**Kick-off: corded robotic pool cleaner**

A chain of pool shops wants a corded robotic pool cleaner under its own label, for private pools up to 8 x 4 m and 1.5 m deep at the walls. Its counter staff repair returns themselves with a screwdriver. We plan on 30,000 a year.

What it must do:
- Clean floor and walls on its own in a 2 h cycle, passing over the whole surface at least five times.
- Move at least 12 m3/h of water, hold back grains down to 0.1 mm and store 1.5 litres of dirt. The dirt must not fall out when the cycle ends or while the owner takes it away to empty.
- Work at 5 m depth (IP68), from 5 to 45 °C, in chlorinated water and full sun.
- Last 300 cycles.

What it must fit:
- The shops' isolated deck supply gives 24 V DC and at most 7.5 A. It stands 3 m back from the middle of a long side. Running draw is 130 W at most.
- The robot stays within 550 x 500 x 300 mm, free cable excluded, so that it fits the shops' shelf and carton. It weighs no more than 10 kg dry, again without the free cable.
- Owners pull it out with one hand, still full of water. Count on 150 N.

Safety and repair:
- A 12 mm finger must not reach a pump rotor through any opening, even with the dirt container removed.
- A damaged cable is the commonest return. Staff must be able to change it without opening anything that then needs a leak test.

We are a plastics moulder with our own assembly line. The line is staffed by season, so nothing may need shimming, tensioning or matching by hand. Any seat that we machine after moulding has to be finished in one clamping.

**Design reasoning**

**1. What the pool asks of the drive**

The floor and walls come to 32 + 24 x 1.5 = 68 m2. I take two brush rollers 100 mm across, with a brush 328 mm long. At 45 rpm they travel 14 m/min. In 2 h that sweeps 14 x 120 x 0.328 = 550 m2, eight times the surface.

On a wall the robot must carry its weight in water, so it has to be almost weightless. Flooded, it would weigh about 7 N, which the check below shows to be too much, so two deck floats take off 4.2 N. Water drag at this speed is only a few newtons. The hard part is grip, and the pump's upward jet has to press the robot on the wall.

**2. Two motors, because the drive reverses and the pump does not**

One motor for both jobs would need a clutch or a reversing gear. I use two brushed 24 V motors in one sealed box:
- **Pump:** 0.25 N m at 2,800 rpm, 73 W at the shaft, with the impeller straight on it.
- **Drive:** 0.07 N m at 3,300 rpm, through three 14:49 stages (42.9 to 1). At 77% efficiency that gives 2.3 N m at 77 rpm.

A second drive motor would steer the robot. It would also add a gearbox and a third rotating seal at 5 m depth. I use one drive and turn the body with pulses of the pump, which is less exact.

The drive gives 2.3 x 24/14 / 0.05 = 79 N at the brushes before track losses. Pressed down by only about 6 N, the brushes slip long before the drive stalls.

At the 4 N m peak the last mesh carries 4 / 0.0245 = 163 N on 4.5 mm of shared face. With a form factor of 0.33 that is 110 MPa, so the gears are sintered steel, hardened in this stage.

**3. Linking the rollers without a tensioner**

A corded belt hardly stretches, so on fixed centres it would need setting by hand. I mould a toothed TPU track instead: 110 teeth, 27 mm wide, with a 3 mm band. It is 0.9% short, about 10 mm on the loop, and that takes up the tolerances.

The estimated preload is 35 N. The pulley pulls 2.31 / 0.0212 = 109 N, so the slack run does go loose. Two guide wheels therefore wrap the track 158° round the pulley, which keeps about six teeth engaged. A shroud 0.4 mm over the lugs keeps them from lifting out.

The roller tubes carry torque to a second track on the other flank. The tracks stay 8 mm off the floor; the brushes do the walking. Foam rings, 0.5 mm lower than the blades, grip as the blades bend.

The journals run in water in plain HDPE bushings. The pulley is held on both sides, in the chassis and in the side panel. The sealed output shaft therefore passes on torque and does not carry the track's pull.

**4. Keeping 5 m of water out**

Water at 5 m gives 0.05 MPa. The box is glass-filled PBT with 3.5 mm walls. Taking a side as a clamped strip 92 mm deep, the stress is 0.05 x 92² / (2 x 3.5²) = 17 MPa. The lid is the weaker piece, because it is only 2.5 mm thick over the pump's plate. As a simply supported strip it sees 0.75 x 0.05 x (92/2.5)² = 51 MPa, before the plate behind it helps. That is too much to trust to warm PBT for hours, so the plate's share must be worked out before release. The pressure also pushes the lid shut, so the screws only have to squeeze the 3 mm gasket and carry the box.

Each shaft leaves through a twin-lip seal rated for 1 bar. The drive's seal seat and gearbox pilot are bored in one clamping.

**5. Heat from a sealed box**

The motors lose 23 and 9 W. The pump motor hangs on an aluminium plate against the lid, and a saddle and putty pad join the drive motor to it. Through 135 cm2 of 2.5 mm plastic at 0.27 W/mK, 32 W needs 22 K, plus the paste and water films. Each motor has a thermal cut-out.

**6. Dirt that stays in**

A basket loaded from above would spare the owner turning the robot over. It would also have to surround the 74 mm outlet tube and be fed by ducts past the motor box. I put two cartridges beside the box, straight over the inlets, and load them from below.

Each has its own inlet flap, which falls shut with the pump and stays with the cartridge. The clear room is about 44 x 72 x 298 mm = 0.94 l each. The pleated panels are 50 micron.

**7. Level in the water**

The gearbox and drive motor make one side heavy. A 0.27 l foam float hangs over the deck's edge on that side, where its lift has the longest arm. More foam lies in the handles.

Two deck floats of 0.25 l each lie on the chassis' slopes, one at each end and central across the body, so they lift the robot without tilting it. I put them high under the shell, because foam low down, in the roller tubes, would help to turn the robot over.

**8. Lifted full**

Each handle is a closed arch on two posts and two feet. With 150 N at the grip, the posts take 150 x 83/52 = 240 N, or 120 N per post screw, and the feet push down. Between posts 204 mm apart the grip sees 150 x 204 / 4 = 7.7 N m. Its hollow section has about 900 mm3 left at the slots, so the stress is 8.5 MPa, about a fifth of ASA's yield.

**9. A cable the shop can change**

The 12 m floating cable plugs into a potted socket on the motor lid, and a clamp on the deck holds it. Staff remove the cable's floats, two cover screws, four shell screws and the clamp. The motor box stays shut. The shell's keyhole passes the plug.

The board limits the pump to a mean 4.5 A and the drive to 2.5 A, 7 A together.

**Making it**
- **Body, box, wheels, cartridges:** injection moulded at this volume, with draft on the walls. Slides are kept to pieces with side openings or hooks.
- **Shell, top cover, handles and side panels:** ASA, for sun.
- **Brushes and tracks:** moulded in TPE and TPU; the brush's mould needs eight jaws. The foam rings are sliced from tube.
- **Gears:** pressed and sintered.
- **Output shaft:** turned in 316, with a hard-chromed seal land.
- **Shaft adaptors:** metal injection moulded.
- **Roller tubes and heat saddle:** sawn from extrusions.
- **Pump plate:** stamped.
- **Foam in body, handles and cable floats:** fused beads.
- **Bought:** motors, bearings, seals, cable, socket, filter panels and screws.

**Assembly**
1. Build the gearbox with its motor, and the lid with pump motor and socket.
2. Close the box on its gasket, add the screen, whose four screws also hold the lid, and test for leaks.
3. Add impeller and tube; screw the unit into the chassis on two dowels.
4. Lay the rollers in the chassis cradles; fit guide wheels, tracks, pulleys and side panels.
5. Plug in and clamp the cable; fit the body and deck floats, shell with handles, grille, cover and the cable's floats.
6. Clip the cartridges to the bottom lid and latch it on.

**Check against the brief**
- **Five passes in 2 h:** not shown. The swept area is enough for eight, but real coverage depends on pump-pulse steering and, for the walls, on the climbing below; to be tested.
- **Wall climbing:** not met on these figures. At 15 m3/h the jet gives only about 4.2 kg/s x 1.2 m/s = 5 N. Without deck floats the robot, 8.9 kg and 8.2 l when flooded, would weigh 7 N and need a friction coefficient of 1.4, which I cannot count on from wet brushes and foam. The deck floats take off 0.5 x 0.85 x 9.8 = 4.2 N and the cable's floats 1.8 N. That leaves 1 N and a coefficient of 0.2. It is 0.6 near the waterline, where the cable's floats stop pulling, 0.8 with half a kilo of sand aboard, and (1 + 1.8 + 3.1) / 5 = 1.2 with that sand near the waterline. Driving upward adds drag, about 500 x 0.1 x 0.233² = 2.7 N, or 0.5 on each coefficient. Suction under the body must help; its force has to be worked out, and the outlet narrowed for a faster jet if it falls short. An error of 1% in the mass is as much as the weight that is left. Before release, a tank must show that the robot still sinks, and set the final size of the deck floats. It must then prove its climbing on a tiled wall under water, with sand in its cartridges.
- **12 m3/h:** to be tested; I expect 15.
- **0.1 mm grains:** not met as drawn. The panels hold back 50 micron, but the lid's rim, the drains and the cartridges' joints may leak past them. So do open gaps, among them 0.7 mm round the cable's plug and 0.5 mm round the tube in the deck, and 0.4 mm at the latches. They need seals before the test.
- **1.5 l of dirt, kept in:** room met, 1.9 l; the flaps' hold is to be tested.
- **5 m, IP68:** to be tested on every unit's seals.
- **5 to 45 °C:** to be tested hot, at full load.
- **Chlorine and sun:** to be tested on the soft parts, and on the acetal wheels, pulleys and latches, which chlorine attacks.
- **300 cycles:** to be tested. Motor brushes and the pump seal are the likely limits.
- **7.5 A:** not shown. The mean is limited to 7 A, but at the start or in a jam the pump's switch passes pulses of 8.8 A, with the drive 8.8 + 2.5 = 11.3 A. The board needs capacitors that smooth them, and the peaks at the supply must then be measured.
- **130 W:** to be tested. The motors' rated draw, 24 x (4 + 1.4) = 130 W, leaves no margin, and the board draws a little more, so the pump's current must come down first.
- **Cable reach:** met. With the cable floating on the surface, the foot of the wall in a far corner needs 3 + 5.7 + 1.5 = 10.2 m of the 12 m.
- **Size:** met, 480 x 449 x 271 mm to the top of the cable spring.
- **10 kg:** met by estimate, 9 kg without the free cable.
- **150 N lift:** to be tested. The grip's stress is low, but the handle's weld, the shell's seats, the shell screws and the bottom lid's latches are not worked out, and must be first.
- **12 mm finger:** met. Grille openings are 9 mm and the inner screen's slots 6.5 mm wide.
- **Cable change:** met; the motor box stays shut. The spare cable is supplied with its spring on, because the moulded plugs do not pass through it.
- **No hand setting:** met for the tracks, which stretch 10 mm onto fixed centres. Open for the weight in water: unless the scatter of mass and foam proves small enough, each robot needs its own ballast.
- **Machined seats in one clamping:** met, for the motor box and the gear case.

Trade-off I accept: the owner turns the robot over to empty it. Two points stay open: the cable's floats will heel it while it sinks, so they may have to move, and a wheel rim may rub its cradle at a stall, so the 1.5 mm gap there may have to grow. Trim and weight in water need a tank test.

design.py (build123d, millimetres) builds the pieces and their assembly, and ends with product, the parts list, where each made piece names the folder of its shop programs. Its other words: bodies: what moves as one, the first standing still; joins: how the copies of a body hold; joints: a tree, each at 0 in the pose drawn; stops: copies that meet at the end of a range; couples: gears, screws, belts and cables; rolls: how it runs on the floor; cables: drawn only; order: each copy with the way it comes from, and how far; show: about six seconds of the product at work; along: threaded on before the wire is fixed; yearly: how many are made in a year; spec: the ratings, loads, sizes and flows of such a product; drives: what moves each axis. Part 1 of 3:

FILE: design.py
"""Corded robotic pool cleaner: two brush rollers linked by toothed tracks, one sealed motor unit, bottom-loading cartridges."""
import functools
import math

from build123d import *


# x is travel, y is across (the cable at +y, the drive and the fins at -y), z is up.
# Pieces of the running gear are built along their own z, which is the distance from the robot's middle plane.

WALL, THIN, DRAFT, FINE_DRAFT = 3.0, 2.5, 1.0, 0.6
SCREW, PILOT, CLEAR, BOSS, HEAD_ROOM, SMALL_PILOT = 3.9, 3.1, 4.4, 8.5, 9.0, 2.3  # thread-forming screws ST3.9 and ST2.9

# Shell
HALF_WIDTH, RIM_Z, SIDE_LEAN, SHOULDER_R = 224, 54, 2.0, 18
SKIRT = [(0, 153, 170), (118, 118, 150), (212, 101, 36), (225, 36, 0)]  # corners of the side outline: x, z, radius
ARCH_END, ARCH_PEAK, ARCH_R = 208, 135, 170
WINDOW_Y, WINDOW_LIP, WINDOW_TILT, WINDOW_R = 205, (194, 101), 50, 18
# Rings of the dome: half length, half width, fullness, height at the ends, height at the sides
DOME = [(28, 28, 2.0, 231, 231), (52, 66, 2.0, 226, 228), (73, 109, 2.0, 219, 222), (91, 142, 2.0, 211, 216),
        (104, 165, 2.0, 205, 211), (108, 171, 2.0, 201, 209), (110, 179, 2.1, 190, 206), (114, 186, 2.3, 183, 202),
        (127, 199, 2.9, 166, 191), (148, 209, 3.7, 144, 168), (169, 213, 4.6, 122, 138), (186, 215, 5.0, 102, 102)]
OVAL_X, OVAL_Y, WELL_Z, OUTLET_D = 73, 111, 208, 76
SHELL_SCREW, SHELL_SEAT_Z = (127, 181), 134
VENT_Y, VENT_D = 188, 7
COVER_SCREW_X, COVER_SEAT_Z = 53, 217
GRILLE_D, GRILLE_Z, GRILLE_TOP, GRILLE_SPOKES = 67, 219, 232, 12
SPRUE_Y, SPRUE_TOP = -58, 225

# Handles: an arc in plan, in a plane that rises toward the ends of the robot
HANDLE_X, HANDLE_Z, HANDLE_R, HANDLE_RISE, HANDLE_WALL = 179, 225, 182, 0.5, 3.0
GRIP_W, GRIP_H, FOOT_W, FOOT_DEPTH = 14.5, 11.5, 20, 34  # half sizes
FLARE_ANGLE, FOOT_ANGLE, POST_ANGLE, NUB_ANGLE = 42, 57, 34, 25.5
FOOT_Z, FOOT_FALL, FOOT_SEAT_Z = 182.2, (0.66, 0.23), 171
POST_D, POST_Z, POST_SEAT_Z, NUB_D, NUB_TOP = 15.5, 134, 123, 16, 244
SLOT_ANGLES, SLOT_W = (2, 14), 3.5

# Rollers and tracks
AXLE_X, AXLE_Z, ROLLER_R = 190, 50, 50
TUBE_R, TUBE_WALL, SLEEVE_R, BRUSH_END, RING_Y, RING_W = 31, 3, 34, 164, 127, 30
BLADES, TAB_PITCH, TAB_W, BLADE_T, KEYS, RING_D, RING_BORE, RING_LIP_R = 16, 14, 12, 2.0, 4, 97, 65, 47
GROOVE_MOUTH, GROOVE_FLOOR, GROOVE_DEPTH, MAT_SEAM = 5, 6.4, 2.5, 1.2  # the tube's dovetail grooves and the seam of the brush
TRACK_Y, TRACK_W, BAND_T, LUG_H, TOOTH_H = 174, 27, 3.0, 4.0, 3.0
WHEEL_TEETH, PULLEY_TEETH, TRACK_TEETH = 24, 14, 110
DRIVE_Z, GUIDE_X, GUIDE_Z, GUIDE_R = 100, 43, 92, 14
TRACK_BITE, SHROUD_GAP, SHROUD_ANGLE, WHEEL_RIM_R = 0.8, 0.4, 62, 40
JOURNAL_D, BUSH_D, BUSH_L, BUSH_FLANGE, PLAY, BUSH_PLAY, END_PLAY = 14, 19, 11.5, 1.5, 0.3, 0.4, 0.8

# Side panels
PANEL_Y, PANEL_FACE, PANEL_BOTTOM, PANEL_END_R, SEAM = 205, 222, 33, 12, 0.6
INLAY = [(-132, 36), (-100, 66), (-55, 86), (0, 92), (55, 86), (100, 66), (132, 36)]
PANEL_POSTS, PANEL_SEAT_Y = [(-85, 48), (0, 62), (85, 48)], 178
STUD_D, STUD_END, FIN_PEG, FIN_PEG_D, PANEL_SPRUE = 11, 209, (205, 41), 6, (0, 80)
HOOK_X, HOOK_Y, HOOK_Z, HOOK_TIP = 66, 60, 208, 203.5  # the catches of the panel cover
FIN = [(225, 53), (200, 53), (185, 37), (207, 9), (212, 9), (217, 27), (222, 15), (225, 15)]

# Cable
CABLE_D, CABLE_Y, FLOAT_D, FLOAT_L, FLOAT_WALL, FLOAT_FULLNESS = 12, 101, 76, 146, 2, 0.6
FLOAT_SCREW, FLOAT_VENT_X, FLOAT_VENT_D = (26, 27), 36, 3.5
FLOAT_CORE_D, FLOAT_CORE_L, CABLE_GRIP = 42, 96, 11
SPRING_D, SPRING_WIRE, SPRING_PITCH, SPRING_TURNS, SPRING_Z = 16, 1.6, 6, 13, 192
FLOATS = [((88, 73, 416), (0.42, 0.24, 0.88)), ((166, 117, 583), (0.42, 0.26, 0.88))]  # lower end and direction
SOCKET_D, SOCKET_TOP, SOCKET_SCREW_X, SOCKET_TAIL, SOCKET_RING_Z = 20, 146, 19, 126, 141
PLUG_D, PLUG_NOSE_D, PLUG_NOSE_L, KEYHOLE_Y, HOLDER_SCREW, HOLDER_FOOT = 22, 12, 9, 86, 14, 17

# Chassis, bottom lid and filters
CHASSIS_X, CHASSIS_Y, CHASSIS_Z, CHASSIS_R, DECK_X, DECK_Z, EAVES_Z, EAR_Z = 130, 168, 16, 7, 62, 172, 140, 116
BEARER_Y, STUD_SEAT_Y, CRADLE_X, CRADLE_Y, CRADLE_GAP = 172, 174.5, 163, 165.2, 1.5
LATCH_W, LATCH_FOOT, LATCH_Z, LATCH_TOP, LATCH_SCREWS = 26, 17, 42, 74, [(-7, 135.5), (7, 135.5)]
LATCH_BACK, LATCH_Y, BARB, LATCH_TAIL, FINGER_Z, LID_RIB_Z = 142.6, 164, 2.2, (155.5, 9), 34, 32
CHASSIS_RIM = CHASSIS_Z + 0.4  # the lid hangs on its latches a little below the rim, and the suction draws it up
INLET, INLET_W, INLET_L, COLLAR_Z = (92, -55), 20, 130, 34.5
FLAP_X, FLAP_Z, FLAP_T, FLAP_OPEN, KEEPER_Z, KEEPER_SCREW = 108, 35.5, 2, 70, 38, (112, 78)
DRAIN, DRAIN_D = (92, 95), 56
CARTRIDGE_X, CARTRIDGE_W, CARTRIDGE_L, CARTRIDGE_Z, CARTRIDGE_TOP, CARTRIDGE_WALL = 92, 60, 304, 22, 114, 2.2
PANES, PANE_PITCH, PANE, PANE_Z, MULLION_RIB = 5, 58, (52, 34), (46.5, 85.5), (1.8, 7)  # the windows behind the filter, and the ribs between them
SPOUT_W, SPOUT_L, SPOUT_R, SPOUT_GASKET_W, SPOUT_GASKET_T, GASKET_LAND_Z = INLET_W + 5.4, INLET_L + 5.4, 4, 8, 6, 17.6
CATCH_W, CATCH_T, CATCH_LUG_W, CATCH_TIP, LID_CATCH_Z, CAP_CATCH_Z = 20, 2.4, 11, 153.4, 46, 96
FILTER_L, FILTER_H, FILTER_T, FILTER_RIM, PLEATS, CAP_PLUG, CAP_RIB = 295, 83, 9.5, 4, 36, 7, 13
CAP_SKIRT, CAP_SKIRT_T, CAP_SKIRT_L, CAP_PLAY = 9, 1.9, 280, 0.1
CAP_W = CARTRIDGE_W + 2 * (CAP_PLAY + CAP_SKIRT_T)
HOLD_DOWN, HOLD_DOWN_L = (93.5, 154), 21
BODY_FLOAT, BODY_FLOAT_Y, FLOAT_PEG_X = (124, 66, 21), -142, 30  # on the drive side, against the weight of the gearbox
FLOAT_R, FLOAT_HEEL, FLOAT_EAVES, FLOAT_APRON = 12, 10, 3, (32, 39)  # its corners; its edge inboard of the pegs; the height of its outer edge; width and depth of what hangs beside the chassis
DECK_FLOAT, DECK_FLOAT_X, DECK_FLOAT_Y, DECK_PEG = [(40, DECK_Z), (DECK_X, DECK_Z), (122, 148), (122, 162), (94, 196), (40, 196)], (44, 112), 68, (55, 45)  # room between deck and shell: x, z; the float's ends, half its width and its peg

# Motor unit
BOX_X, BOX_L, BOX_Y, BOX_FLOOR, BOX_RIM, BOX_WALL, BOX_R = 46, 250, -7, 39, 131, 3.5, 10  # inside, at the rim
LID_Z, GASKET_OUT, GASKET_D = BOX_RIM + BOX_WALL, 4.5, 3
LID_SCREWS = [(x, BOX_Y + y) for x, y in ((58.5, 35), (-58.5, 35), (58.5, -35), (-58.5, -35), (25, 137.5), (-25, 137.5), (25, -137.5), (-25, -137.5))]
SCREEN_SCREWS = [(x, BOX_Y + y) for x in (58.5, -58.5) for y in (104, -104)]
MOUNT_POST, PUMP_POST, DOWELS, DOWEL_D = (34, 74), 32.5, [(0, -108), (0, 74)], 6
SHAFT_D, SHAFT_FLAT, DRIVE_FLAT, FLAT_L, SHAFT_ENDS = 8, 3, 2.75, 11.5, (111.5, 162)
PUMP_SEAL_D, LAND_D, DRIVE_SEAL_D, SEAL_W = 19, 12, 26, 7  # seals 8 x 19 x 7 and 12 x 26 x 7
BEARING_D, BEARING_W, NOSE_BORE, NOSE_BEARING_W, NOSE_D = 19, 6, 10, 5, 23.5  # bearings 698 and 6800, in the gear case's nose
SEAT_GRIP, K5 = 0.04, 0.005  # seats in plastic are so much under size, the shaft's so much over
MODULE, PINION_TEETH, GEAR_TEETH, SHIFT, BACKLASH = 1, 14, 49, 0.3, 0.15
GEAR_PLATE, GEAR_BACK, INNER_BEARING, OUTER_BEARING, SEAL_Y, GEAR_STEP = 98, 123, 125, 136, 142, 7  # distances from the middle plane
PIN_D, PIN_L, PIN_SEAT_D, PIN_SEAT, GEAR_BUSH_D, GEAR_BUSH_L = 4.98, 32, 4.93, (119.5, 128), 8, 12  # sintered bushes ISO 2795, 5 x 8 r7, in H7 seats on f7 pins
GEAR_FOOT, GEAR_FOOT_Z, CLIP_T, CLIP_GROOVE = (38, 87), 50, 0.7, 6  # clips DIN 6799
DRIVE_MOTOR_D, DRIVE_MOTOR_L, DRIVE_MOTOR_HOLES, DRIVE_MOTOR_BOSS = 42, 60, 29, 17.5  # face of a 755 motor
PUMP_D, PUMP_L, PUMP_Z, PUMP_HOLES, PUMP_BOSS, PUMP_BOSS_H, PUMP_PLATE_T, PUMP_PLATE = 63, 80, 129, 45, 25, 6, 3, (84, 174)
SADDLE_W, SADDLE_L, SADDLE_Y, PUTTY_T = 32, 45, 42, 2
TUBE_Z, IMPELLER_Z, IMPELLER_R, IMPELLER_PITCH, IMPELLER_SWEEP, SHAFT_TOP = 160, 168, 33, 45, 100, 180
BOARD, BOARD_AT, BOARD_HOLE, BOARD_T = (78, 72), (0, 76, 55), (34, 31), 1.6
DESICCANT = (40, 24, 11)
VOLTS, SUPPLY_AMPS, PUMP_AMPS, DRIVE_AMPS = 24, 7.5, 4, 1.4
MOTOR_RPM, MOTOR_TORQUE, GEAR_EFFICIENCY, PUMP_RPM, PUMP_TORQUE = 3300, 0.07, 0.77, 2800, 0.25


# ---------------------------------------------------------------- features
ADD, CUT, KEEP = Mode.ADD, Mode.SUBTRACT, Mode.INTERSECT
CENTRE = [(0, 0)]


def tan(degrees):
    return math.tan(math.radians(degrees))


def polar(r, degrees):
    return r * math.cos(math.radians(degrees)), r * math.sin(math.radians(degrees))


def circle_of(r, count, start=0):
    return [polar(r, start + 360 * k / count) for k in range(count)]


def corners(x, y):
    return [(x, y), (-x, y), (-x, -y), (x, -y)]


def post(d, z0, z1, spots=CENTRE, draft=FINE_DRAFT, mode=ADD, on=Plane.XY):
    """Round bosses or cored holes: d across at z0, narrowing by the draft toward z1."""
    height, way = abs(z1 - z0), on.z_dir * math.copysign(1, z1 - z0)
    bases = [Plane(on.from_local_coords((x, y, z0)), x_dir=on.x_dir, z_dir=way) for x, y in spots]
    tip = d / 2 - height * tan(draft)
    add([Solid.make_cone(d / 2, tip, height, base) if draft else Solid.make_cylinder(d / 2, height, base) for base in bases], mode=mode)


def peg(d, z0, z1, spots=CENTRE, lead=1.5, on=Plane.XY):
    """Drafted pins whose tips have a lead-in."""
    neck = z1 - math.copysign(lead, z1 - z0)
    post(d, z0, neck, spots, on=on)
    post(d - 2 * abs(neck - z0) * tan(FINE_DRAFT), neck, z1, spots, 30, on=on)


def lead_in(d, z, way, spots=CENTRE, on=Plane.XY):
    """Chamfers the mouths at z of holes that run that way."""
    post(d + 1.2, z, z + way, spots, 35, CUT, on)


def pilots(z0, z1, spots, d=PILOT, on=Plane.XY):
    """Cored holes for thread-forming screws, which enter at z0."""
    post(d + 0.1, z0, z1, spots, 0.55, CUT, on)


def pad(sketch, z0, z1, draft=DRAFT, mode=ADD, on=Plane.XY):
    """Extrudes a sketch from z0 to z1; it narrows by the draft on the way."""
    way = on.z_dir * math.copysign(1, z1 - z0)
    faces = [on.offset(z0).location * face for face in sketch.faces()]
    faces = [face if face.normal_at().dot(way) > 0 else -face for face in faces]
    add([Solid.extrude_taper(face, way * abs(z1 - z0), draft) if draft else Solid.extrude(face, way * abs(z1 - z0)) for face in faces], mode=mode)


def oblong(x, y, r=0, spots=CENTRE, turn=0):
    with BuildSketch() as sketch:
        RectangleRounded(x, y, r, rotation=turn) if r else Rectangle(x, y, rotation=turn)
    return Sketch([Pos(*spot) * sketch.face() for spot in spots])


def spokes(r0, r1, width, count, start=0):
    with BuildSketch() as sketch:
        with PolarLocations((r0 + r1) / 2, count, start):
            Rectangle(r1 - r0, width)
    return sketch.sketch


def outline(points, r=0):
    with BuildSketch() as sketch:
        with BuildLine():
            Polyline(*points, close=True)
        make_face()
        if r:
            fillet(sketch.vertices(), r)
    return sketch.sketch


def turned(points, mode=ADD):
    """Revolves an outline of (radius, z) about z."""
    revolve(Plane.XZ.location * outline(points), Axis.Z, mode=mode)


def stepped(steps, spots, mode=CUT):
    """Sockets or bosses that step down: each step is (diameter, z where it begins, z where it ends, draft)."""
    points = [(0, steps[0][1])]
    for d, z0, z1, draft in steps:
        points += [(d / 2, z0), (d / 2 - abs(z1 - z0) * tan(draft), z1)]
    shape = Solid.revolve(Face(Wire.make_polygon([(0, r, z) for r, z in points + [(0, steps[-1][2])]])), 360, Axis.Z)
    add([Pos(x, y) * shape for x, y in spots], mode=mode)


def blend(sections, mode=ADD):
    """Straight draft between two outlines, each a (sketch, z)."""
    add(Solid.make_loft([Pos(0, 0, z) * sketch.face().outer_wire() for sketch, z in sections], ruled=True), mode=mode)


def between(rows, steps):
    """Rows at finer steps, on curves that pass through the given ones and never overshoot them."""
    rates = [[v - u for u, v in zip(a, b)] for a, b in zip(rows, rows[1:])]
    slopes = [rates[0], *([2 * p * q / (p + q) if p * q > 0 else 0 for p, q in zip(a, b)] for a, b in zip(rates, rates[1:])), rates[-1]]
    fine = []
    for k in range(len(rates)):
        for t in (i / steps for i in range(steps)):
            fine.append([(1 + 2 * t) * (1 - t) ** 2 * a + t * (1 - t) ** 2 * p + t * t * (3 - 2 * t) * b + t * t * (t - 1) * q
                         for a, b, p, q in zip(rows[k], rows[k + 1], slopes[k], slopes[k + 1])])
    return fine + [list(rows[-1])]


def inset(points, depth):
    """A profile that runs from the crown outward and down, moved inward by depth."""
    ways = [(Vector(b) - Vector(a)).normalized() for a, b in zip(points, points[1:])]
    moved = []
    for point, before, after in zip(points, ways[:1] + ways, ways + ways[-1:]):
        way = (before + after).normalized()
        moved.append((point[0] + depth * way.Y, point[1] - depth * way.X))
    return moved


# ---------------------------------------------------------------- shell, cover and grille
@functools.cache
def dome(depth=0):
    """The crown of the shell, or the room that lies depth under it."""
    ends, sides = inset([(r[0], r[3]) for r in DOME], depth), inset([(r[1], r[4]) for r in DOME], depth)
    rows = [[a, b, row[2], z_end, z_side] for (a, z_end), (b, z_side), row in zip(ends, sides, DOME)]
    rows[0][3:], rows[-1][3:] = [DOME[0][3] - depth] * 2, [ends[-1][1]] * 2
    rings = []
    for a, b, n, z_end, z_side in between(rows, 3):
        points = []
        for c, s in circle_of(1, 48, 75):
            full = (abs(c) ** n + abs(s) ** n) ** (-1 / n)
            points.append(Vector(a * full * c, b * full * s, z_side + (z_end - z_side) * c * c))
        rings.append(Wire([Edge.make_spline(points, periodic=True, parameters=list(range(49)))]))
    return Solid.make_loft(rings)


@functools.cache
def skirt(depth=0):
    """The flared lower body, or the room that lies depth under it."""
    low, y = RIM_Z - 4 - depth, HALF_WIDTH - depth
    with BuildPart() as body:
        with BuildSketch(Plane.XZ) as side:
            half = [(x, z) for x, z, _ in SKIRT]
            add(outline([(-x, z) for x, z in half[:0:-1]] + half))
            for x, z, r in SKIRT[:-1]:
                fillet([v for v in side.vertices() if abs(abs(v.X) - x) + abs(v.Y - z) < 0.01], r)
            if depth:
                offset(amount=-depth)
            with Locations((0, low)):
                Rectangle(600, 100, align=(Align.CENTER, Align.MAX), mode=CUT)
        extrude(amount=HALF_WIDTH + 10, both=True)
        flank = [(y - (z - RIM_Z) * tan(SIDE_LEAN), z) for z in (0, 200)]
        pad(outline([*flank, *[(-v, z) for v, z in flank[::-1]]]), -300, 300, 0, KEEP, Plane.YZ)
        fillet([e for e in body.edges() if abs(e.center().Y) > WINDOW_Y and e.center().Z > low + 1], SHOULDER_R - depth)
    return body.part.solid()


def arch(drop=0, bottom=0, end=300):
    """The outline under the shell's side edge."""
    with BuildSketch() as sketch:
        top = [(end, RIM_Z - drop), (ARCH_END, RIM_Z - drop), (0, ARCH_PEAK - drop), (-ARCH_END, RIM_Z - drop), (-end, RIM_Z - drop)]
        add(outline([(-end, bottom), (end, bottom), *top]))
        fillet(sketch.vertices().sort_by(Axis.Y)[-1], ARCH_R)
    return sketch.sketch


@functools.cache
def windows():
    """The openings over the rollers, cut square to the shell's nose."""
    with BuildSketch() as sketch:
        add(outline([(-WINDOW_Y - 2, -90), (WINDOW_Y + 2, -90), (WINDOW_Y - 0.5, 0), (0.5 - WINDOW_Y, 0)]))
        fillet(sketch.vertices().group_by(Axis.Y)[-1], WINDOW_R)
    out, up = polar(1, WINDOW_TILT)
    lip = Plane((WINDOW_LIP[0], 0, WINDOW_LIP[1]), x_dir=(0, 1, 0), z_dir=(out, 0, up))
    opening = Solid.extrude(lip.offset(-30).location * sketch.face(), lip.z_dir * 60)
    return [opening, opening.rotate(Axis.Z, 180)]


def oval(z0, z1, grow=0):
    """A drafted plug with the top cover's outline, narrowest at z0."""
    rings = [Wire([Edge.make_ellipse(OVAL_Y + g, OVAL_X + g, Plane((0, 0, z), x_dir=(0, 1, 0), z_dir=(0, 0, 1)))])
             for z in (z0, z1) for g in [grow + (z - COVER_SEAT_Z) * tan(2)]]
    return Solid.make_loft(rings, ruled=True)


def on_handle(angle, out=0):
    x, y = polar(HANDLE_R + out, angle)
    return x + HANDLE_X - HANDLE_R, y


def handle_z(x):
    return HANDLE_Z - HANDLE_RISE * (HANDLE_X - x)


def pair(spot):
    return [spot, (spot[0], -spot[1])]


FOOT_SPOT, POST_SPOT, NUB_SPOT = on_handle(FOOT_ANGLE), on_handle(POST_ANGLE), on_handle(NUB_ANGLE)
COVER_SCREWS = [(COVER_SCREW_X, 0), (-COVER_SCREW_X, 0)]
VENTS = pair((0, VENT_Y))


@functools.cache
def make_shell():
    feet, posts, screws = corners(*FOOT_SPOT), corners(*POST_SPOT), corners(*SHELL_SCREW)
    with BuildPart() as room:  # what the core forms: bosses and the well stand into it
        add([skirt(WALL), dome(WALL)])
        add(oval(WELL_Z - WALL, 240, WALL), mode=CUT)
        stepped([(16, 200, FOOT_SEAT_Z - WALL, DRAFT)], feet)
        stepped([(POST_D + 8.4, 165, POST_Z - THIN, 2), (14.6, POST_Z - THIN, POST_SEAT_Z - WALL, DRAFT)], posts)
        stepped([(15.5, 175, SHELL_SEAT_Z, DRAFT)], screws)
    with BuildPart() as shell:
        add([skirt(), dome()])
        # the well under the top cover, sockets for the handles, wells for the four shell screws, an air vent on each flank
        add(oval(WELL_Z, 240), mode=CUT)
        stepped([(BOSS + 1.4, 200, FOOT_SEAT_Z, FINE_DRAFT), (CLEAR, FOOT_SEAT_Z, FOOT_SEAT_Z - WALL - 1, 0)], feet)
        stepped([(POST_D + 2.8, 165, POST_Z, 2), (BOSS + 1, POST_Z, POST_SEAT_Z, FINE_DRAFT), (CLEAR, POST_SEAT_Z, POST_SEAT_Z - WALL - 1, 0)], posts)
        stepped([(HEAD_ROOM + 1, 175, SHELL_SEAT_Z + WALL, FINE_DRAFT), (CLEAR + 1, SHELL_SEAT_Z + WALL, SHELL_SEAT_Z - 1, 0)], screws)
        stepped([(VENT_D + 1, 212, 185, 3)], VENTS)
        add(room.part, mode=CUT)
        pad(arch(), -300, 300, 0, CUT, Plane.XZ)
        add(windows(), mode=CUT)
        # in the well: the outlet's collar, two screw bosses and the sprue's stub
        post(OUTLET_D + 6, WELL_Z, GRILLE_Z)
        post(BOSS, WELL_Z, COVER_SEAT_Z, COVER_SCREWS)
        post(BOSS, WELL_Z - WALL, WELL_Z - 7, COVER_SCREWS)
        post(5, WELL_Z, SPRUE_TOP, [(0, SPRUE_Y)])
        post(OUTLET_D + 1, WELL_Z - WALL, GRILLE_Z, mode=CUT)
        pilots(COVER_SEAT_Z, WELL_Z - 5, COVER_SCREWS)
        # a keyhole: the cable's spring stands in its narrow end, and the plug passes the wide one
        post(SPRING_D + 3, WELL_Z - WALL, WELL_Z, [(0, CABLE_Y)], 0, CUT)
        post(PLUG_D + 6, WELL_Z - WALL, WELL_Z, [(0, KEYHOLE_Y)], 0, CUT)
    return shell.part


@functools.cache
def make_top_cover():
    with BuildPart() as room:
        add(dome(THIN))
        post(GRILLE_D + 5.4, 232, GRILLE_Z + THIN, mode=CUT)
        post(13, 232, COVER_SEAT_Z, COVER_SCREWS, mode=CUT)
    with BuildPart() as cover:
        add(dome())
        add(oval(WELL_Z, 240, -0.5), mode=KEEP)
        add(room.part, mode=CUT)
        post(GRILLE_D + 0.6, GRILLE_Z + THIN, 233, mode=CUT)
        post(HEAD_ROOM - 0.4, 232, COVER_SEAT_Z + THIN, COVER_SCREWS, mode=CUT)
        post(CLEAR, COVER_SEAT_Z + THIN, COVER_SEAT_Z, COVER_SCREWS, 0, CUT)
        pad(oblong(SPRING_D + 5, 2 * SPRING_D + 5, SPRING_D / 2 + 2, [(0, CABLE_Y + SPRING_D / 2)]), 235, 210, DRAFT, CUT)
    return cover.part


@functools.cache
def make_outlet_grille():
    r, top = GRILLE_D / 2, GRILLE_TOP - GRILLE_Z
    with BuildPart() as grille:
        turned([(r - 2.4, 0), (OUTLET_D / 2 + 3, 0), (OUTLET_D / 2 + 3, THIN), (r, THIN), (r - 0.2, top - 1), (r - 2.2, top - 1)])
        pad(oblong(12, 18, 2, [(COVER_SCREW_X - 8, 0), (8 - COVER_SCREW_X, 0)]), 0, THIN, 0)  # forks on the cover's bosses
        post(13.2, 0, THIN, COVER_SCREWS, 0, CUT)
        turned([(20, top - 5), (22.2, top - 5), (22, top), (20.2, top)])
        turned([(3.8, top - 5), (6.2, top - 5), (6, top), (4, top)])
        for vane in PolarLocations(0, GRILLE_SPOKES).locations:  # set aslant, against the swirl of the jet
            pad(vane * oblong(27.4, 1.8, spots=[(18.2, 3.6)]), top - 5, top - 1.2)
    return grille.part


# ---------------------------------------------------------------- handles
HANDLE_PLANE = Plane((HANDLE_X, 0, HANDLE_Z), z_dir=(-HANDLE_RISE, 0, 1))
FOOT_PLANES = [Plane((*spot, FOOT_Z), z_dir=(FOOT_FALL[0], FOOT_FALL[1] * math.copysign(1, spot[1]), 1)) for spot in pair(FOOT_SPOT)]


@functools.cache
def handle_body(side, depth=0):
    """The upper (1) or lower (-1) half of the arch, trimmed where it stands on the dome; or its room, which runs a little further."""
    cap = math.degrees((FOOT_W - depth) / HANDLE_R)
    stations = [(FOOT_ANGLE * k / 12, 1) for k in range(13)] + [(FOOT_ANGLE + cap * math.sqrt(1 - f * f), f) for f in (0.98, 0.92, 0.82, 0.68, 0.52, 0.35)]
    sections = []
    for angle, f in [(-a, f) for a, f in stations[:0:-1]] + stations:
        t = min(max((abs(angle) - FLARE_ANGLE) / (FOOT_ANGLE - FLARE_ANGLE), 0), 1)
        flare = t * t * (3 - 2 * t)
        w = (GRIP_W + (FOOT_W - GRIP_W) * flare - depth) * f
        h = (GRIP_H + 1) * f + 2 * flare if side > 0 else GRIP_H + 1 + (FOOT_DEPTH - GRIP_H) * flare
        past = 1 + depth / 5
        h = max(h - depth + past - 1, 2)
        points = [Vector(*(spot := on_handle(angle, w * c)), handle_z(spot[0]) + side * (h * s - past)) for c, s in circle_of(1, 16)[:9]]
        sections.append(Wire([Edge.make_spline(points, parameters=list(range(9))), Edge.make_line(points[-1], points[0])]))
    with BuildPart() as body:
        add(Solid.make_loft(sections))
        split(bisect_by=HANDLE_PLANE.offset(-side * depth / 5), keep=Keep.TOP if side > 0 else Keep.BOTTOM)
        add([Solid.make_cylinder(42, 45, plane.offset(-45 - depth / 5)) for plane in FOOT_PLANES], mode=CUT)
    return body.part.solid()


NUB_JOINT_Z = round(handle_z(NUB_SPOT[0])) - 3


@functools.cache
def make_handle_top():
    """Welded to its base by ultrasound; the seam is drawn as it is after welding."""
    with BuildPart() as nub:
        Cone(NUB_D / 2, NUB_D / 2 - 2.4, 22, align=(Align.CENTER, Align.CENTER, Align.MAX))
        fillet(nub.edges().sort_by(Axis.Z)[-1], 4.5)
    with BuildPart() as room:  # locating pins under the nubs and bosses in the feet stand into it
        add(handle_body(1, HANDLE_WALL))
        post(BOSS, NUB_TOP, NUB_JOINT_Z - 5, pair(NUB_SPOT), mode=CUT)
        post(BOSS + 0.5, FOOT_Z + 20, FOOT_SEAT_Z, pair(FOOT_SPOT), mode=CUT)
    with BuildPart() as top:
        add(handle_body(1))
        add([Pos(*spot, NUB_TOP) * nub.part for spot in pair(NUB_SPOT)])
        add(room.part, mode=CUT)
        split(bisect_by=HANDLE_PLANE)
        post(BOSS - 0.8, NUB_JOINT_Z + 5, NUB_JOINT_Z - 3, pair(NUB_SPOT))
        post(BOSS, FOOT_Z + 8, FOOT_SEAT_Z, pair(FOOT_SPOT))
        post(4.8, NUB_JOINT_Z - 3, NUB_TOP - WALL, pair(NUB_SPOT), mode=CUT)
        pilots(FOOT_SEAT_Z, FOOT_Z + 9, pair(FOOT_SPOT))
        with BuildSketch() as slots:
            for way in (1, -1):
                with BuildLine() as line:
                    ThreePointArc(*[on_handle(way * a) for a in (SLOT_ANGLES[0], sum(SLOT_ANGLES) / 2, SLOT_ANGLES[1])])
                SlotArc(line.edge(), SLOT_W + 0.8)
        pad(slots.sketch, HANDLE_Z + 14, HANDLE_Z, 3, CUT)
    return top.part


@functools.cache
def make_handle_base():
    posts, nubs, crown = pair(POST_SPOT), pair(NUB_SPOT), handle_z(POST_SPOT[0]) + 7
    with BuildPart() as room:
        add(handle_body(-1, HANDLE_WALL))
        post(12, NUB_JOINT_Z - 20, NUB_JOINT_Z, nubs, mode=CUT)
    with BuildPart() as base:
        add(handle_body(-1))
        post(POST_D + 2 * (crown - POST_Z) * tan(2), crown, POST_Z, posts, 2)
        add(room.part, mode=CUT)
        post(POST_D - 5 + 2 * (crown - POST_Z) * tan(2), crown, POST_Z + WALL, posts, 2, CUT)
        split(bisect_by=HANDLE_PLANE, keep=Keep.BOTTOM)
        # spigots into the shell and sockets for the top's pins
        post(BOSS + 0.4, POST_Z, POST_SEAT_Z, posts)
        pilots(POST_SEAT_Z, POST_Z + 1, posts)
        post(BOSS - 0.75, NUB_JOINT_Z, NUB_JOINT_Z - 4.5, nubs, mode=CUT)
    return base.part


@functools.cache
def make_handle_float():
    """Foam that lies in the grip between the nubs."""
    sections = []
    for angle in (NUB_ANGLE * k / 4 for k in range(-3, 4)):
        w, h = GRIP_W - HANDLE_WALL - 0.4, GRIP_H - HANDLE_WALL - 0.3
        points = [Vector(*(spot := on_handle(angle, w * c)), handle_z(spot[0]) + h * s) for c, s in circle_of(1, 16, 90)]
        sections.append(Wire([Edge.make_spline(points, periodic=True, parameters=list(range(17)))]))
    with BuildPart() as foam:
        add(Solid.make_loft(sections))
    return foam.part


# ---------------------------------------------------------------- tracks
def track_runs(pitch, bite):
    """The arcs of the track's pitch line, anticlockwise from the front wheel: centre, radius (negative round a guide wheel), heading in and out."""
    wheel, pulley, guide = pitch * WHEEL_TEETH / math.tau - bite, pitch * PULLEY_TEETH / math.tau - bite, bite - (GUIDE_R + LUG_H + BAND_T / 2)
    rounds = [(AXLE_X, AXLE_Z, wheel), (GUIDE_X, GUIDE_Z, guide), (0, DRIVE_Z, pulley), (-GUIDE_X, GUIDE_Z, guide), (-AXLE_X, AXLE_Z, wheel)]
    ways = [(math.atan2(b[1] - a[1], b[0] - a[0]) + math.asin((a[2] - b[2]) / math.dist(a[:2], b[:2]))) % math.tau for a, b in zip(rounds, rounds[1:])]
    return [(*r, a, b) for r, a, b in zip(rounds, [0, *ways], [*ways, math.tau])]


def track_line(pitch, out=0, bite=0):
    """The pitch line, or a line so far outside it, from the middle of the lower run; with a bite, the shorter loop that stands so far into every wheel."""
    runs = track_runs(pitch, bite)
    at = lambda x, y, r, way: Vector(x + (r + out) * math.sin(way), y - (r + out) * math.cos(way))
    edges, start = [], Vector(0, AXLE_Z - runs[0][2] - out)
    last = start
    for x, y, r, a, b in runs:
        edges += [Edge.make_line(last, at(x, y, r, a)), Edge.make_three_point_arc(*[at(x, y, r, way) for way in (a, (a + b) / 2, b)])]
        last = at(x, y, r, b)
    return edges + [Edge.make_line(last, start)]


TRACK_PITCH = 10
for _ in range(12):  # the pitch at which a whole number of teeth closes the loop
    TRACK_PITCH = sum(edge.length for edge in track_line(TRACK_PITCH)) / TRACK_TEETH
WHEEL_R, PULLEY_R = TRACK_PITCH * WHEEL_TEETH / math.tau, TRACK_PITCH * PULLEY_TEETH / math.tau
FREE_PITCH = sum(edge.length for edge in track_line(TRACK_PITCH, bite=TRACK_BITE)) / TRACK_TEETH
WHEEL_PHASE = math.degrees(-(AXLE_X + (WHEEL_R - TRACK_BITE) * math.pi / 2) % FREE_PITCH / (WHEEL_R - TRACK_BITE)) - 8 * 360 / WHEEL_TEETH  # the brush's seam lies underneath
TRACK_END, THRUST_Y = TRACK_Y + TRACK_W, PANEL_Y - BUSH_FLANGE - PLAY
WHEEL_WEB, STUB_END = TRACK_Y - 0.5 - WALL, PANEL_Y + BUSH_L - 0.5


@functools.cache
def make_track():
    """TPU of 95 Shore A, drawn at its free length: it is stretched on by 0.9 %, which gives 35 N of preload. The chassis' shroud keeps it in the pulley."""
    places, run = [], 0
    for edge in track_line(TRACK_PITCH, bite=TRACK_BITE):
        while len(places) < TRACK_TEETH and len(places) * FREE_PITCH <= run + edge.length:
            u = (len(places) * FREE_PITCH - run) / edge.length
            places.append(Plane(edge.position_at(u), x_dir=edge.tangent_at(u), z_dir=(0, 0, 1)).location)
        run += edge.length
    half = BAND_T / 2
    tooth = outline([(-2.6, half - 0.6), (2.6, half - 0.6), (1.4, half + TOOTH_H), (-1.4, half + TOOTH_H)]).face()
    lug = outline([(-3.2, 0.6 - half), (-1.6, -half - LUG_H), (1.6, -half - LUG_H), (3.2, 0.6 - half)]).face()
    with BuildPart() as track:
        with BuildSketch(Plane.XY.offset(TRACK_Y)):
            add(Face(Wire(track_line(TRACK_PITCH, half, TRACK_BITE)), [Wire(track_line(TRACK_PITCH, -half, TRACK_BITE))]))
            add([place * tooth for place in places] + [place * lug for place in places[::2]])
        extrude(amount=TRACK_W, dir=(0, 0, 1))
    return track.part


def toothed(pitch_r, teeth, shrink=0):
    """The outline of a wheel that the track's teeth enter; a groove lies on +x."""
    tip, edges = pitch_r - BAND_T / 2 - shrink, []
    root = tip - TOOTH_H - 0.4
    mouth, floor = math.degrees((2.9 + shrink) / tip), math.degrees((1.6 + shrink / 2) / root)
    for angle in (360 * k / teeth for k in range(teeth)):
        points = [polar(tip, angle - mouth), polar(root, angle - floor), polar(root, angle + floor), polar(tip, angle + mouth)]
        edges += [Edge.make_line(a, b) for a, b in zip(points, points[1:])]
        edges.append(Edge.make_three_point_arc(points[-1], polar(tip, angle + 180 / teeth), polar(tip, angle + 360 / teeth - mouth)))
    return Face(Wire(edges))


def flatted(d, flat, both=False):
    """A round with a flat, or two, that lies so far from its axis."""
    with BuildSketch() as sketch:
        Circle(d / 2)
        with Locations(*[(way * (flat + d / 2), 0) for way in (1, -1)[:1 + both]]):
            Rectangle(d, d, mode=CUT)
    return sketch.sketch


# ---------------------------------------------------------------- rollers
KEY_W, FLOOD_D, FLOOD_HOLES, WHEEL_THRUST_Y = 11, 10, circle_of(16, 6, 37.5), PANEL_Y - BUSH_FLANGE - END_PLAY
KEY_R = TUBE_R - TUBE_WALL - GROOVE_DEPTH
SPIGOT_L, SPIGOT_GRIP, SPIGOT_LEAD, SPIGOT_NOSE_R, KEY_PLAY = 44, 0.08, 4, 10, 0.15
CRUSH_RIB = [(-3, -2.7), (-0.3, 0), (1.1, 0), (2.7, 1.6), (-3, 3.6)]  # its section, from the key's edge; the crest stands clear of the key's root


def spigot():
    """A closed ring that passes under the tube's keys, with a crush rib on each side of a key. The ribs' flanks take the torque.
    Their narrow crests run parallel and press in the tube's bore, so the track's pull cannot cock the wheel."""
    end, ring, crest = WHEEL_WEB - SPIGOT_L, KEY_R - KEY_PLAY, TUBE_R - TUBE_WALL + SPIGOT_GRIP / 2
    ribs = [outline([(KEY_R + x, way * (KEY_W / 2 + KEY_PLAY + y)) for x, y in CRUSH_RIB]) for way in (1, -1)]
    with BuildPart() as part:
        for key in PolarLocations(0, KEYS).locations:
            for rib in ribs:
                pad(key * rib, WHEEL_WEB, end, FINE_DRAFT)
        with BuildSketch(Plane.XZ) as nose:
            add(outline([(0, WHEEL_WEB), (crest, WHEEL_WEB), (crest, end + SPIGOT_LEAD), (crest - SPIGOT_LEAD * tan(30), end), (0, end)]))
            fillet(nose.vertices().group_by(Axis.X)[-1].sort_by(Axis.Y)[0], SPIGOT_NOSE_R)
        revolve(axis=Axis.Z, mode=KEEP)
        post(2 * ring, WHEEL_WEB, end, draft=DRAFT)
        post(2 * (ring - THIN), end, WHEEL_WEB, draft=DRAFT, mode=CUT)
    return part.part


@functools.cache
def make_wheel():
    rim, plug = TRACK_END + 0.5, spigot()
    with BuildPart() as wheel:
        turned([(0, WHEEL_WEB), (36.8, WHEEL_WEB), (37.1, BRUSH_END + 0.5), (WHEEL_RIM_R, BRUSH_END + 0.5), (WHEEL_RIM_R - 0.3, WHEEL_WEB + 1.5), (38.4, WHEEL_WEB + WALL), (0, WHEEL_WEB + WALL)])
        blend([(toothed(WHEEL_R, WHEEL_TEETH), WHEEL_WEB + WALL), (toothed(WHEEL_R, WHEEL_TEETH, 0.3), rim)])
        post(2 * WHEEL_R - 13.4, rim, WHEEL_WEB + WALL, mode=CUT)
        # spigot, hub, ribs and stub axle
        add(plug)
        post(JOURNAL_D + 6, WHEEL_WEB + WALL, WHEEL_THRUST_Y)
        pad(spokes(8, WHEEL_R - 6, 2.2, 6, 7.5), WHEEL_WEB + WALL, rim - 8)
        peg(JOURNAL_D, WHEEL_THRUST_Y, STUB_END, lead=2)
        post(JOURNAL_D, WHEEL_WEB, WHEEL_THRUST_Y - WALL, mode=CUT)
        post(JOURNAL_D - 6, WHEEL_THRUST_Y - WALL, STUB_END - THIN, mode=CUT)
        post(FLOOD_D, WHEEL_WEB, WHEEL_WEB + WALL, FLOOD_HOLES, 0, CUT)  # the tube floods and drains through these
    return wheel.part


def dovetail(play=0, out=1):
    """The section of the tube's groove that lies on +x, or of the key in it."""
    floor, lip = TUBE_R - GROOVE_DEPTH + 2 * play, TUBE_R - 0.8
    half = [(floor, GROOVE_FLOOR / 2 - play), (floor + 0.8, GROOVE_FLOOR / 2 - play), (lip, GROOVE_MOUTH / 2 - play), (TUBE_R + out, GROOVE_MOUTH / 2 - play)]
    return outline(half + [(x, -y) for x, y in half[::-1]]).face()


def tube_section():
    """Four flutes: dovetail grooves outside key and lock the brush, ribs inside key the wheels."""
    with BuildSketch() as section:
        Circle(TUBE_R)
        Circle(TUBE_R - TUBE_WALL, mode=CUT)
        add(spokes(KEY_R, TUBE_R - 2, KEY_W, KEYS))
        add([Rot(0, 0, 360 * k / KEYS) * dovetail() for k in range(KEYS)], mode=CUT)
    return section.sketch


@functools.cache
def make_roller_tube():
    with BuildPart() as tube:
        extrude(tube_section(), WHEEL_WEB, both=True)
    return tube.part


@functools.cache
def make_brush():
    """A mat of blades with rows of tabs between them. It is wrapped round the tube, and the hooks along its seam are pressed into one groove.
    The rings are twisted on wet, over its lips and short end blades, which fold over. The robot stands on the blades."""
    cell, root, tab_tip = 360 / BLADES, SLEEVE_R - 1, ROLLER_R - 1.5
    blade = outline([(root, -BLADE_T * 0.65), (ROLLER_R, -BLADE_T * 0.35), (ROLLER_R, BLADE_T * 0.35), (root, BLADE_T * 0.65)]).face()
    tab = Solid.make_loft([Wire.make_polygon([(x, y, z) for y, z in corners(w / 2, t / 2)])
                           for x, w, t in ((root - 0.5, TAB_W, 2.4), (tab_tip, TAB_W - 2 * (tab_tip - root) * tan(cell / 2 + 1), 1.8))], ruled=True)
    rows = int(RING_Y // TAB_PITCH)
    with BuildPart() as brush:
        with BuildSketch():
            Circle(SLEEVE_R)
            Circle(TUBE_R + 0.05, mode=CUT)
            add(dovetail(0.1))
            add([Rot(0, 0, 360 * k / KEYS) * oblong(GROOVE_DEPTH + 0.5, GROOVE_MOUTH - 0.3, spots=[(TUBE_R - 0.5, 0)]) for k in range(1, KEYS)])
        extrude(amount=BRUSH_END, both=True)
        for way in (1, -1):  # a thin lip outside each ring, which the end blades back
            turned([(r, way * (RING_Y + RING_W + z)) for r, z in ((root, 0), (RING_LIP_R, 0.2), (RING_LIP_R, 1.4), (root, 1.6))])
        pad(oblong(ROLLER_R, MAT_SEAM, spots=[(TUBE_R, 0)]), -BRUSH_END, BRUSH_END, 0, CUT)
        spans = [(-BRUSH_END, -RING_Y - RING_W), (-RING_Y, RING_Y), (RING_Y + RING_W, BRUSH_END)]
        add([Pos(0, 0, a) * Rot(0, 0, cell * (i + 0.5)) * Solid.extrude(blade, (0, 0, b - a)) for a, b in spans for i in range(BLADES)]
            + [Pos(0, 0, (k + 0.5) * TAB_PITCH) * Rot(0, 0, cell * i) * tab for k in range(-rows, rows) for i in range(1, BLADES)])
    return brush.part


@functools.cache
def make_climbing_ring():
    """Drawn free. Stretched over the brush's mat it is 99 across: the blades stand 0.5 proud, and it grips between them and as they bend."""
    with BuildPart() as ring:
        with BuildSketch():
            Circle(RING_D / 2)
            Circle(RING_BORE / 2, mode=CUT)
        extrude(amount=RING_W)
    return ring.part


LUG = (BUSH_D / 2 + 0.5, 3, 4)  # radius at its middle, width, length


@functools.cache
def make_bushing():
    with BuildPart() as bush:
        post(BUSH_D + 5, 0, -BUSH_FLANGE)
        post(BUSH_D + 0.08, 0, BUSH_L)
        pad(oblong(3.4, LUG[1], spots=[(LUG[0], 0)]), 0, LUG[2])
        post(JOURNAL_D + BUSH_PLAY, -BUSH_FLANGE, BUSH_L, mode=CUT)
        turned([(0, -BUSH_FLANGE), (JOURNAL_D / 2 + 0.7, -BUSH_FLANGE), (0, JOURNAL_D / 2 - 0.8)], CUT)
    return bush.part


def bushing_seat(spot, mouth, floor, on=Plane.XY):
    """Bore and lug notch for a bushing; the lug points down."""
    post(BUSH_D, mouth, floor, [spot], mode=CUT, on=on)
    pad(oblong(LUG[1] + 0.3, 8, spots=[(spot[0], spot[1] - LUG[0])]), mouth, mouth + math.copysign(LUG[2] + 0.3, floor - mouth), mode=CUT, on=on)


COLLAR_Y = BEARER_Y + BUSH_FLANGE + PLAY
ADAPTOR_FLAT = 5.4


@functools.cache
def make_shaft_adaptor():
    """Stainless: its socket takes the whole torque from the shaft's flats, with play enough to line itself up."""
    start, end = SHAFT_ENDS[1] - FLAT_L, TRACK_END - 4
    with BuildPart() as adaptor:
        peg(JOURNAL_D, COLLAR_Y + THIN, end, lead=1)
        for way in (1, -1):
            pad(outline([(way * ADAPTOR_FLAT, COLLAR_Y + THIN), (way * JOURNAL_D, COLLAR_Y + THIN), (way * JOURNAL_D, end), (way * (ADAPTOR_FLAT - 0.22), end)]),
                -JOURNAL_D, JOURNAL_D, 0, CUT, Plane.XZ)
        post(JOURNAL_D + 6, COLLAR_Y, COLLAR_Y + THIN)
        peg(JOURNAL_D, COLLAR_Y, start, lead=1)
        pad(flatted(SHAFT_D + 0.5, DRIVE_FLAT + 0.25, both=True), start, SHAFT_ENDS[1] + 0.5, FINE_DRAFT, CUT)
        post(5.4, SHAFT_ENDS[1] + 0.5, COLLAR_Y - 0.5, mode=CUT)
        post(6.6, end, COLLAR_Y + THIN, mode=CUT)
    return adaptor.part


@functools.cache
def make_pulley():
    web, hub = TRACK_END + 0.3, COLLAR_Y + THIN
    with BuildPart() as pulley:
        post(2 * PULLEY_R + 5, web, THRUST_Y)
        blend([(toothed(PULLEY_R, PULLEY_TEETH, 0.3), TRACK_Y + 0.5), (toothed(PULLEY_R, PULLEY_TEETH), web)])
        post(2 * PULLEY_R - 13.6, TRACK_Y + 0.5, web - 1, mode=CUT)
        post(JOURNAL_D + 5.6, web - 1, hub)
        pad(spokes(8, PULLEY_R - 6.2, 2.2, 7, 180 / PULLEY_TEETH), web - 1, hub + 6)
        pad(flatted(JOURNAL_D + 0.3, ADAPTOR_FLAT + 0.15, both=True), hub, web - 1, FINE_DRAFT, CUT)
        peg(JOURNAL_D, THRUST_Y, STUB_END)
        post(JOURNAL_D - 5.6, STUB_END, THRUST_Y, mode=CUT)
    return pulley.part


@functools.cache
def make_guide_wheel():
    inner, outer = STUD_SEAT_Y + PLAY, TRACK_END - 1
    with BuildPart() as guide:
        peg(2 * GUIDE_R, inner, outer)
        post(2 * GUIDE_R - 5, outer, inner + WALL, mode=CUT)
        post(STUD_D + 4.8, inner + WALL, outer)
        post(STUD_D + 0.25, inner, outer, mode=CUT)
        lead_in(STUD_D + 0.25, inner, 1)
    return guide.part

# ---------------------------------------------------------------- side panels and fins
AXLES, GUIDES, PULLEY_SPOT = [(AXLE_X, AXLE_Z), (-AXLE_X, AXLE_Z)], [(GUIDE_X, GUIDE_Z), (-GUIDE_X, GUIDE_Z)], (0, DRIVE_Z)
PANEL_END, WELL_D, HOOK_WINDOWS = 221.5, 11, [(HOOK_X - 4, HOOK_Y), (4 - HOOK_X, HOOK_Y)]
FIN_BARB_Z = PANEL_FACE - 10


def panel_block(depth):
    with BuildPart() as block:
        pad(arch(SEAM + depth * 1.07, PANEL_BOTTOM + depth, PANEL_END + 5), PANEL_Y, PANEL_FACE + 1)
        with BuildSketch() as plan:
            end, face = PANEL_END - depth, PANEL_FACE - depth
            add(outline([(-end - 0.3, PANEL_Y - 5), (end + 0.3, PANEL_Y - 5), (end - 0.3, face), (0.3 - end, face)]))
            fillet(plan.vertices().group_by(Axis.Y)[-1], PANEL_END_R - depth)
        pad(plan.sketch, -200, 0, 0, KEEP, Plane.XZ)
    return block.part


def side_panel(fins):
    inside, socket, pegs = PANEL_FACE - WALL, TRACK_END - 1 + PLAY, [FIN_PEG, (-FIN_PEG[0], FIN_PEG[1])]
    room = panel_block(WALL)
    with BuildPart() as panel:
        add(panel_block(0))
        post(BUSH_D + 6.2, PANEL_Y, inside + 1, AXLES)
        add(room, mode=CUT)
        # bearing bosses, screw wells, sockets for the guide wheels' studs, ribs and the windows for the cover's hooks
        post(BUSH_D + 5.8, inside, PANEL_Y, AXLES + [PULLEY_SPOT])
        post(WELL_D + 5, inside, PANEL_SEAT_Y, PANEL_POSTS)
        post(STUD_D + 4.6, inside, socket, GUIDES)
        pad(oblong(2 * AXLE_X - 22, 2, spots=[(0, AXLE_Z - 2)]), inside, PANEL_Y + 3)
        pad(oblong(12.4, 14.4, spots=HOOK_WINDOWS), inside, HOOK_Z, FINE_DRAFT)
        pad(oblong(8, 10, spots=HOOK_WINDOWS), PANEL_FACE, HOOK_Z, FINE_DRAFT, CUT)
        for spot in AXLES + [PULLEY_SPOT]:
            bushing_seat(spot, PANEL_Y, inside - 1.5)
        post(WELL_D, PANEL_FACE, PANEL_SEAT_Y + WALL, PANEL_POSTS, mode=CUT)
        post(CLEAR + 0.6, PANEL_SEAT_Y + WALL, PANEL_SEAT_Y, PANEL_POSTS, 0, CUT)
        post(STUD_D - 0.4, socket, inside, GUIDES, mode=CUT)
        lead_in(STUD_D - 0.4, socket, 1, GUIDES)
        if fins:
            post(FIN_PEG_D + 6, inside, FIN_BARB_Z, pegs)
            post(FIN_PEG_D, PANEL_FACE, FIN_BARB_Z, pegs, mode=CUT)
    return panel.part


@functools.cache
def make_drive_panel():
    return side_panel(fins=True)


@functools.cache
def make_idle_panel():
    return side_panel(fins=False)


@functools.cache
def make_panel_cover():
    """The raised arch on each side panel: it hides the panel's screws."""
    rims = []
    for step, z in ((0, PANEL_FACE), (1.5, HALF_WIDTH)):
        with BuildSketch() as rim:
            with BuildLine():
                bow = Spline(*[(x - math.copysign(3 * step, x) * abs(x) / INLAY[-1][0], y + (step if y == INLAY[0][1] else -step)) for x, y in INLAY])
                Line(bow @ 1, bow @ 0)
            make_face()
        rims.append((rim.sketch, z))
    with BuildPart() as cover:
        blend(rims)
        # three pegs locate it and two hooks hold it; a screwdriver frees them from under the panel
        post(WELL_D - 0.4, PANEL_FACE, HOOK_TIP, PANEL_POSTS)
        post(WELL_D - 3.8, HOOK_TIP, PANEL_FACE, PANEL_POSTS, mode=CUT)
        stem = [(-2.5, -0.2, PANEL_FACE), (-2, -0.3, HOOK_Z - 0.2)]  # inner and outer face, at a height
        barb = [(-2, 0.5, HOOK_Z - 0.2), (-1.95, 0.45, HOOK_Z - 1.2), (-1.85, -0.7, HOOK_TIP)]
        for way in (1, -1):
            for run in (stem, barb):
                blend([(oblong(outer - inner, 8.4 - (PANEL_FACE - z) * tan(2), spots=[(way * (HOOK_X + (inner + outer) / 2), HOOK_Y)]), z) for inner, outer, z in run])
        post(7, PANEL_FACE, PANEL_FACE + 0.6, [PANEL_SPRUE], 10, CUT)
    return cover.part


def corner_fin(hand):
    end, top = FIN[0]
    with BuildPart() as fin:
        pad(outline(FIN), PANEL_FACE, PANEL_FACE + WALL, 0)
        blend([(oblong(THIN, top - PANEL_BOTTOM - 0.3, spots=[(end - WALL / 2, (top + PANEL_BOTTOM - 0.3) / 2)]), PANEL_Y),
               (oblong(WALL, top - FIN[-1][1], spots=[(end - WALL / 2, (top + FIN[-1][1]) / 2)]), PANEL_FACE)])
        stepped([(FIN_PEG_D, PANEL_FACE, FIN_BARB_Z, FINE_DRAFT), (FIN_PEG_D + 1.4, FIN_BARB_Z, FIN_BARB_Z - 3.5, 22)], [FIN_PEG], ADD)  # barbed peg
        if hand < 0:
            mirror(about=Plane.YZ, mode=Mode.REPLACE)
    return fin.part


@functools.cache
def make_front_fin():
    return corner_fin(1)


@functools.cache
def make_rear_fin():
    return corner_fin(-1)


# ---------------------------------------------------------------- chassis
SIDES = [Plane.XZ, Plane((0, 0, 0), x_dir=(-1, 0, 0), z_dir=(0, 1, 0))]  # x along, y up, z outward
HOLDER_SCREWS, FLOAT_PEGS = [(HOLDER_FOOT, CABLE_Y), (-HOLDER_FOOT, CABLE_Y)], [(FLOAT_PEG_X, BODY_FLOAT_Y), (-FLOAT_PEG_X, BODY_FLOAT_Y), *corners(*DECK_PEG)]
TUBE_D = 74


def tub(depth=0):
    """The chassis from outside, with square corners where the cradles join it; or the room that lies depth inside it."""
    with BuildPart() as body:
        pad(oblong(2 * (CHASSIS_X - depth), 2 * (CHASSIS_Y - depth), CHASSIS_R - depth if depth else 0), CHASSIS_Z, DECK_Z + 5)
        roof = [(DECK_X - depth / 5, DECK_Z - depth), (CHASSIS_X + 10, EAVES_Z - depth * 1.08), (CHASSIS_X + 10, CHASSIS_RIM)]
        pad(outline(roof + [(-x, z) for x, z in roof[::-1]]), -200, 200, 0, KEEP, Plane.XZ)
    return body.part


CRADLE_FACE = [(CRADLE_Y, CHASSIS_RIM), (CRADLE_Y + (EAR_Z - CHASSIS_RIM) * tan(0.55), EAR_Z)]  # its inner face: y, z
SHROUD_R = PULLEY_R + BAND_T / 2 + LUG_H + SHROUD_GAP


def cradle():
    """A horn in line with the side wall. It carries the ear above it, and holds a roller against the track's pull until the panel's bushing draws it clear."""
    heel, toe = CHASSIS_X - 24, SHELL_SCREW[0] + 7
    with BuildSketch() as horn:
        add(outline([(heel, CHASSIS_RIM), (CRADLE_X, CHASSIS_RIM), (CRADLE_X, 2 * AXLE_Z - CHASSIS_RIM), (toe, EAR_Z), (heel, EAR_Z)]))
        with Locations(AXLES[0]):
            Circle(WHEEL_RIM_R + CRADLE_GAP, mode=CUT)
    with BuildPart() as part:
        pad(outline([*CRADLE_FACE, (CHASSIS_Y + 0.4, EAR_Z), (CHASSIS_Y + 0.4, CHASSIS_RIM)]), heel, CRADLE_X, 0, on=Plane.YZ)
        pad(horn.sketch, -200, 0, 0, KEEP, Plane.XZ)
        with BuildSketch() as ear:
            add(outline([(heel, CRADLE_FACE[1][0]), (toe, CRADLE_FACE[1][0]), (toe, SHELL_SCREW[1] + 8), (heel, SHELL_SCREW[1] + 8)]))
            fillet(ear.vertices().group_by(Axis.Y)[-1], 4)
        pad(ear.sketch, EAR_Z, EAR_Z + WALL, 0)
    return part.part


def shroud():
    """An arc over the pulley, so close to the track's lugs that its teeth cannot lift out; two lugs at least are always under it."""
    with BuildSketch() as arc:
        with BuildLine() as line:
            CenterArc(PULLEY_SPOT, SHROUD_R + WALL / 2, 90 - SHROUD_ANGLE, 2 * SHROUD_ANGLE)
        SlotArc(line.edge(), WALL)
    return arc.sketch


@functools.cache
def make_chassis():
    body, room, horn, arc, in_wall = tub(), tub(WALL), cradle(), shroud(), CHASSIS_Y - 2.4
    horns = [horn, horn.mirror(Plane.YZ)]
    with BuildPart() as chassis:
        add(body)
        # cradles, with the ears for the shell's screws
        add(horns + [h.rotate(Axis.Z, 180) for h in horns])
        post(BOSS + 1, EAR_Z + WALL, SHELL_SEAT_Z, corners(*SHELL_SCREW))
        for x, y in corners(*SHELL_SCREW):
            pad(oblong(2.4, 22, spots=[(x - math.copysign(6, x), y - math.copysign(9.5, y))], turn=-32 if x * y > 0 else 32), EAR_Z + WALL, SHELL_SEAT_Z - 3)
        pilots(SHELL_SEAT_Z, EAR_Z + WALL, corners(*SHELL_SCREW))
        add(room, mode=CUT)
        for side in SIDES:
            post(BUSH_D + 6, in_wall, BEARER_Y, [PULLEY_SPOT], on=side)
            pad(arc, in_wall, TRACK_END, FINE_DRAFT, on=side)
            post(STUD_D + 3.5, in_wall, STUD_SEAT_Y, GUIDES, on=side)
            peg(STUD_D - 0.1, STUD_SEAT_Y, STUD_END, GUIDES, on=side)
            post(BOSS + 1, in_wall, PANEL_SEAT_Y, PANEL_POSTS, on=side)
            bushing_seat(PULLEY_SPOT, BEARER_Y, BEARER_Y - BUSH_L, side)
            post(5.8, STUD_END, CHASSIS_Y, GUIDES, mode=CUT, on=side)
            pilots(PANEL_SEAT_Y, CHASSIS_Y - 1.2, PANEL_POSTS, on=side)
            # the latch's window, and under it room for a finger
            pad(oblong(LATCH_W + 1, 9, spots=[(0, LATCH_Z + 4.5)]), CHASSIS_Y + 1, CHASSIS_Y - 5, 0, CUT, side)
            pad(oblong(LATCH_W + 1, 2 * FINGER_Z, 4), CHASSIS_Y + 1, CHASSIS_Y - 5, 0, CUT, side)
        # four ribs back up the cartridges' catches against the suction
        pad(oblong(2.8, HOLD_DOWN_L, spots=corners(*HOLD_DOWN)), 157.6, CARTRIDGE_TOP + CARTRIDGE_WALL + 1, FINE_DRAFT)
        # deck: the impeller tube, the motor unit's screws and dowels, the plug and the cable's holder, pegs for the floats, the sprue's stub
        post(BOSS, DECK_Z - WALL, DECK_Z - 12, HOLDER_SCREWS)
        post(8, DECK_Z, DECK_Z + 14, FLOAT_PEGS)
        post(5.5, DECK_Z, DECK_Z + 14, [(0, SPRUE_Y)])
        post(4.4, DECK_Z + 14, DECK_Z, FLOAT_PEGS, mode=CUT)
        pilots(DECK_Z, DECK_Z - 12, HOLDER_SCREWS)
        post(TUBE_D + 1, DECK_Z, DECK_Z - WALL, draft=0, mode=CUT)
        post(CLEAR + 0.6, DECK_Z, DECK_Z - WALL, corners(*MOUNT_POST), 0, CUT)
        post(DOWEL_D + 0.1, DECK_Z, DECK_Z - WALL, DOWELS[:1], 0, CUT)
        pad(oblong(DOWEL_D + 0.1, DOWEL_D + 2, 2, DOWELS[1:]), DECK_Z, DECK_Z - WALL, 0, CUT)
        post(PLUG_D + 1.4, DECK_Z, DECK_Z - WALL, [(0, CABLE_Y)], 0, CUT)
    return chassis.part
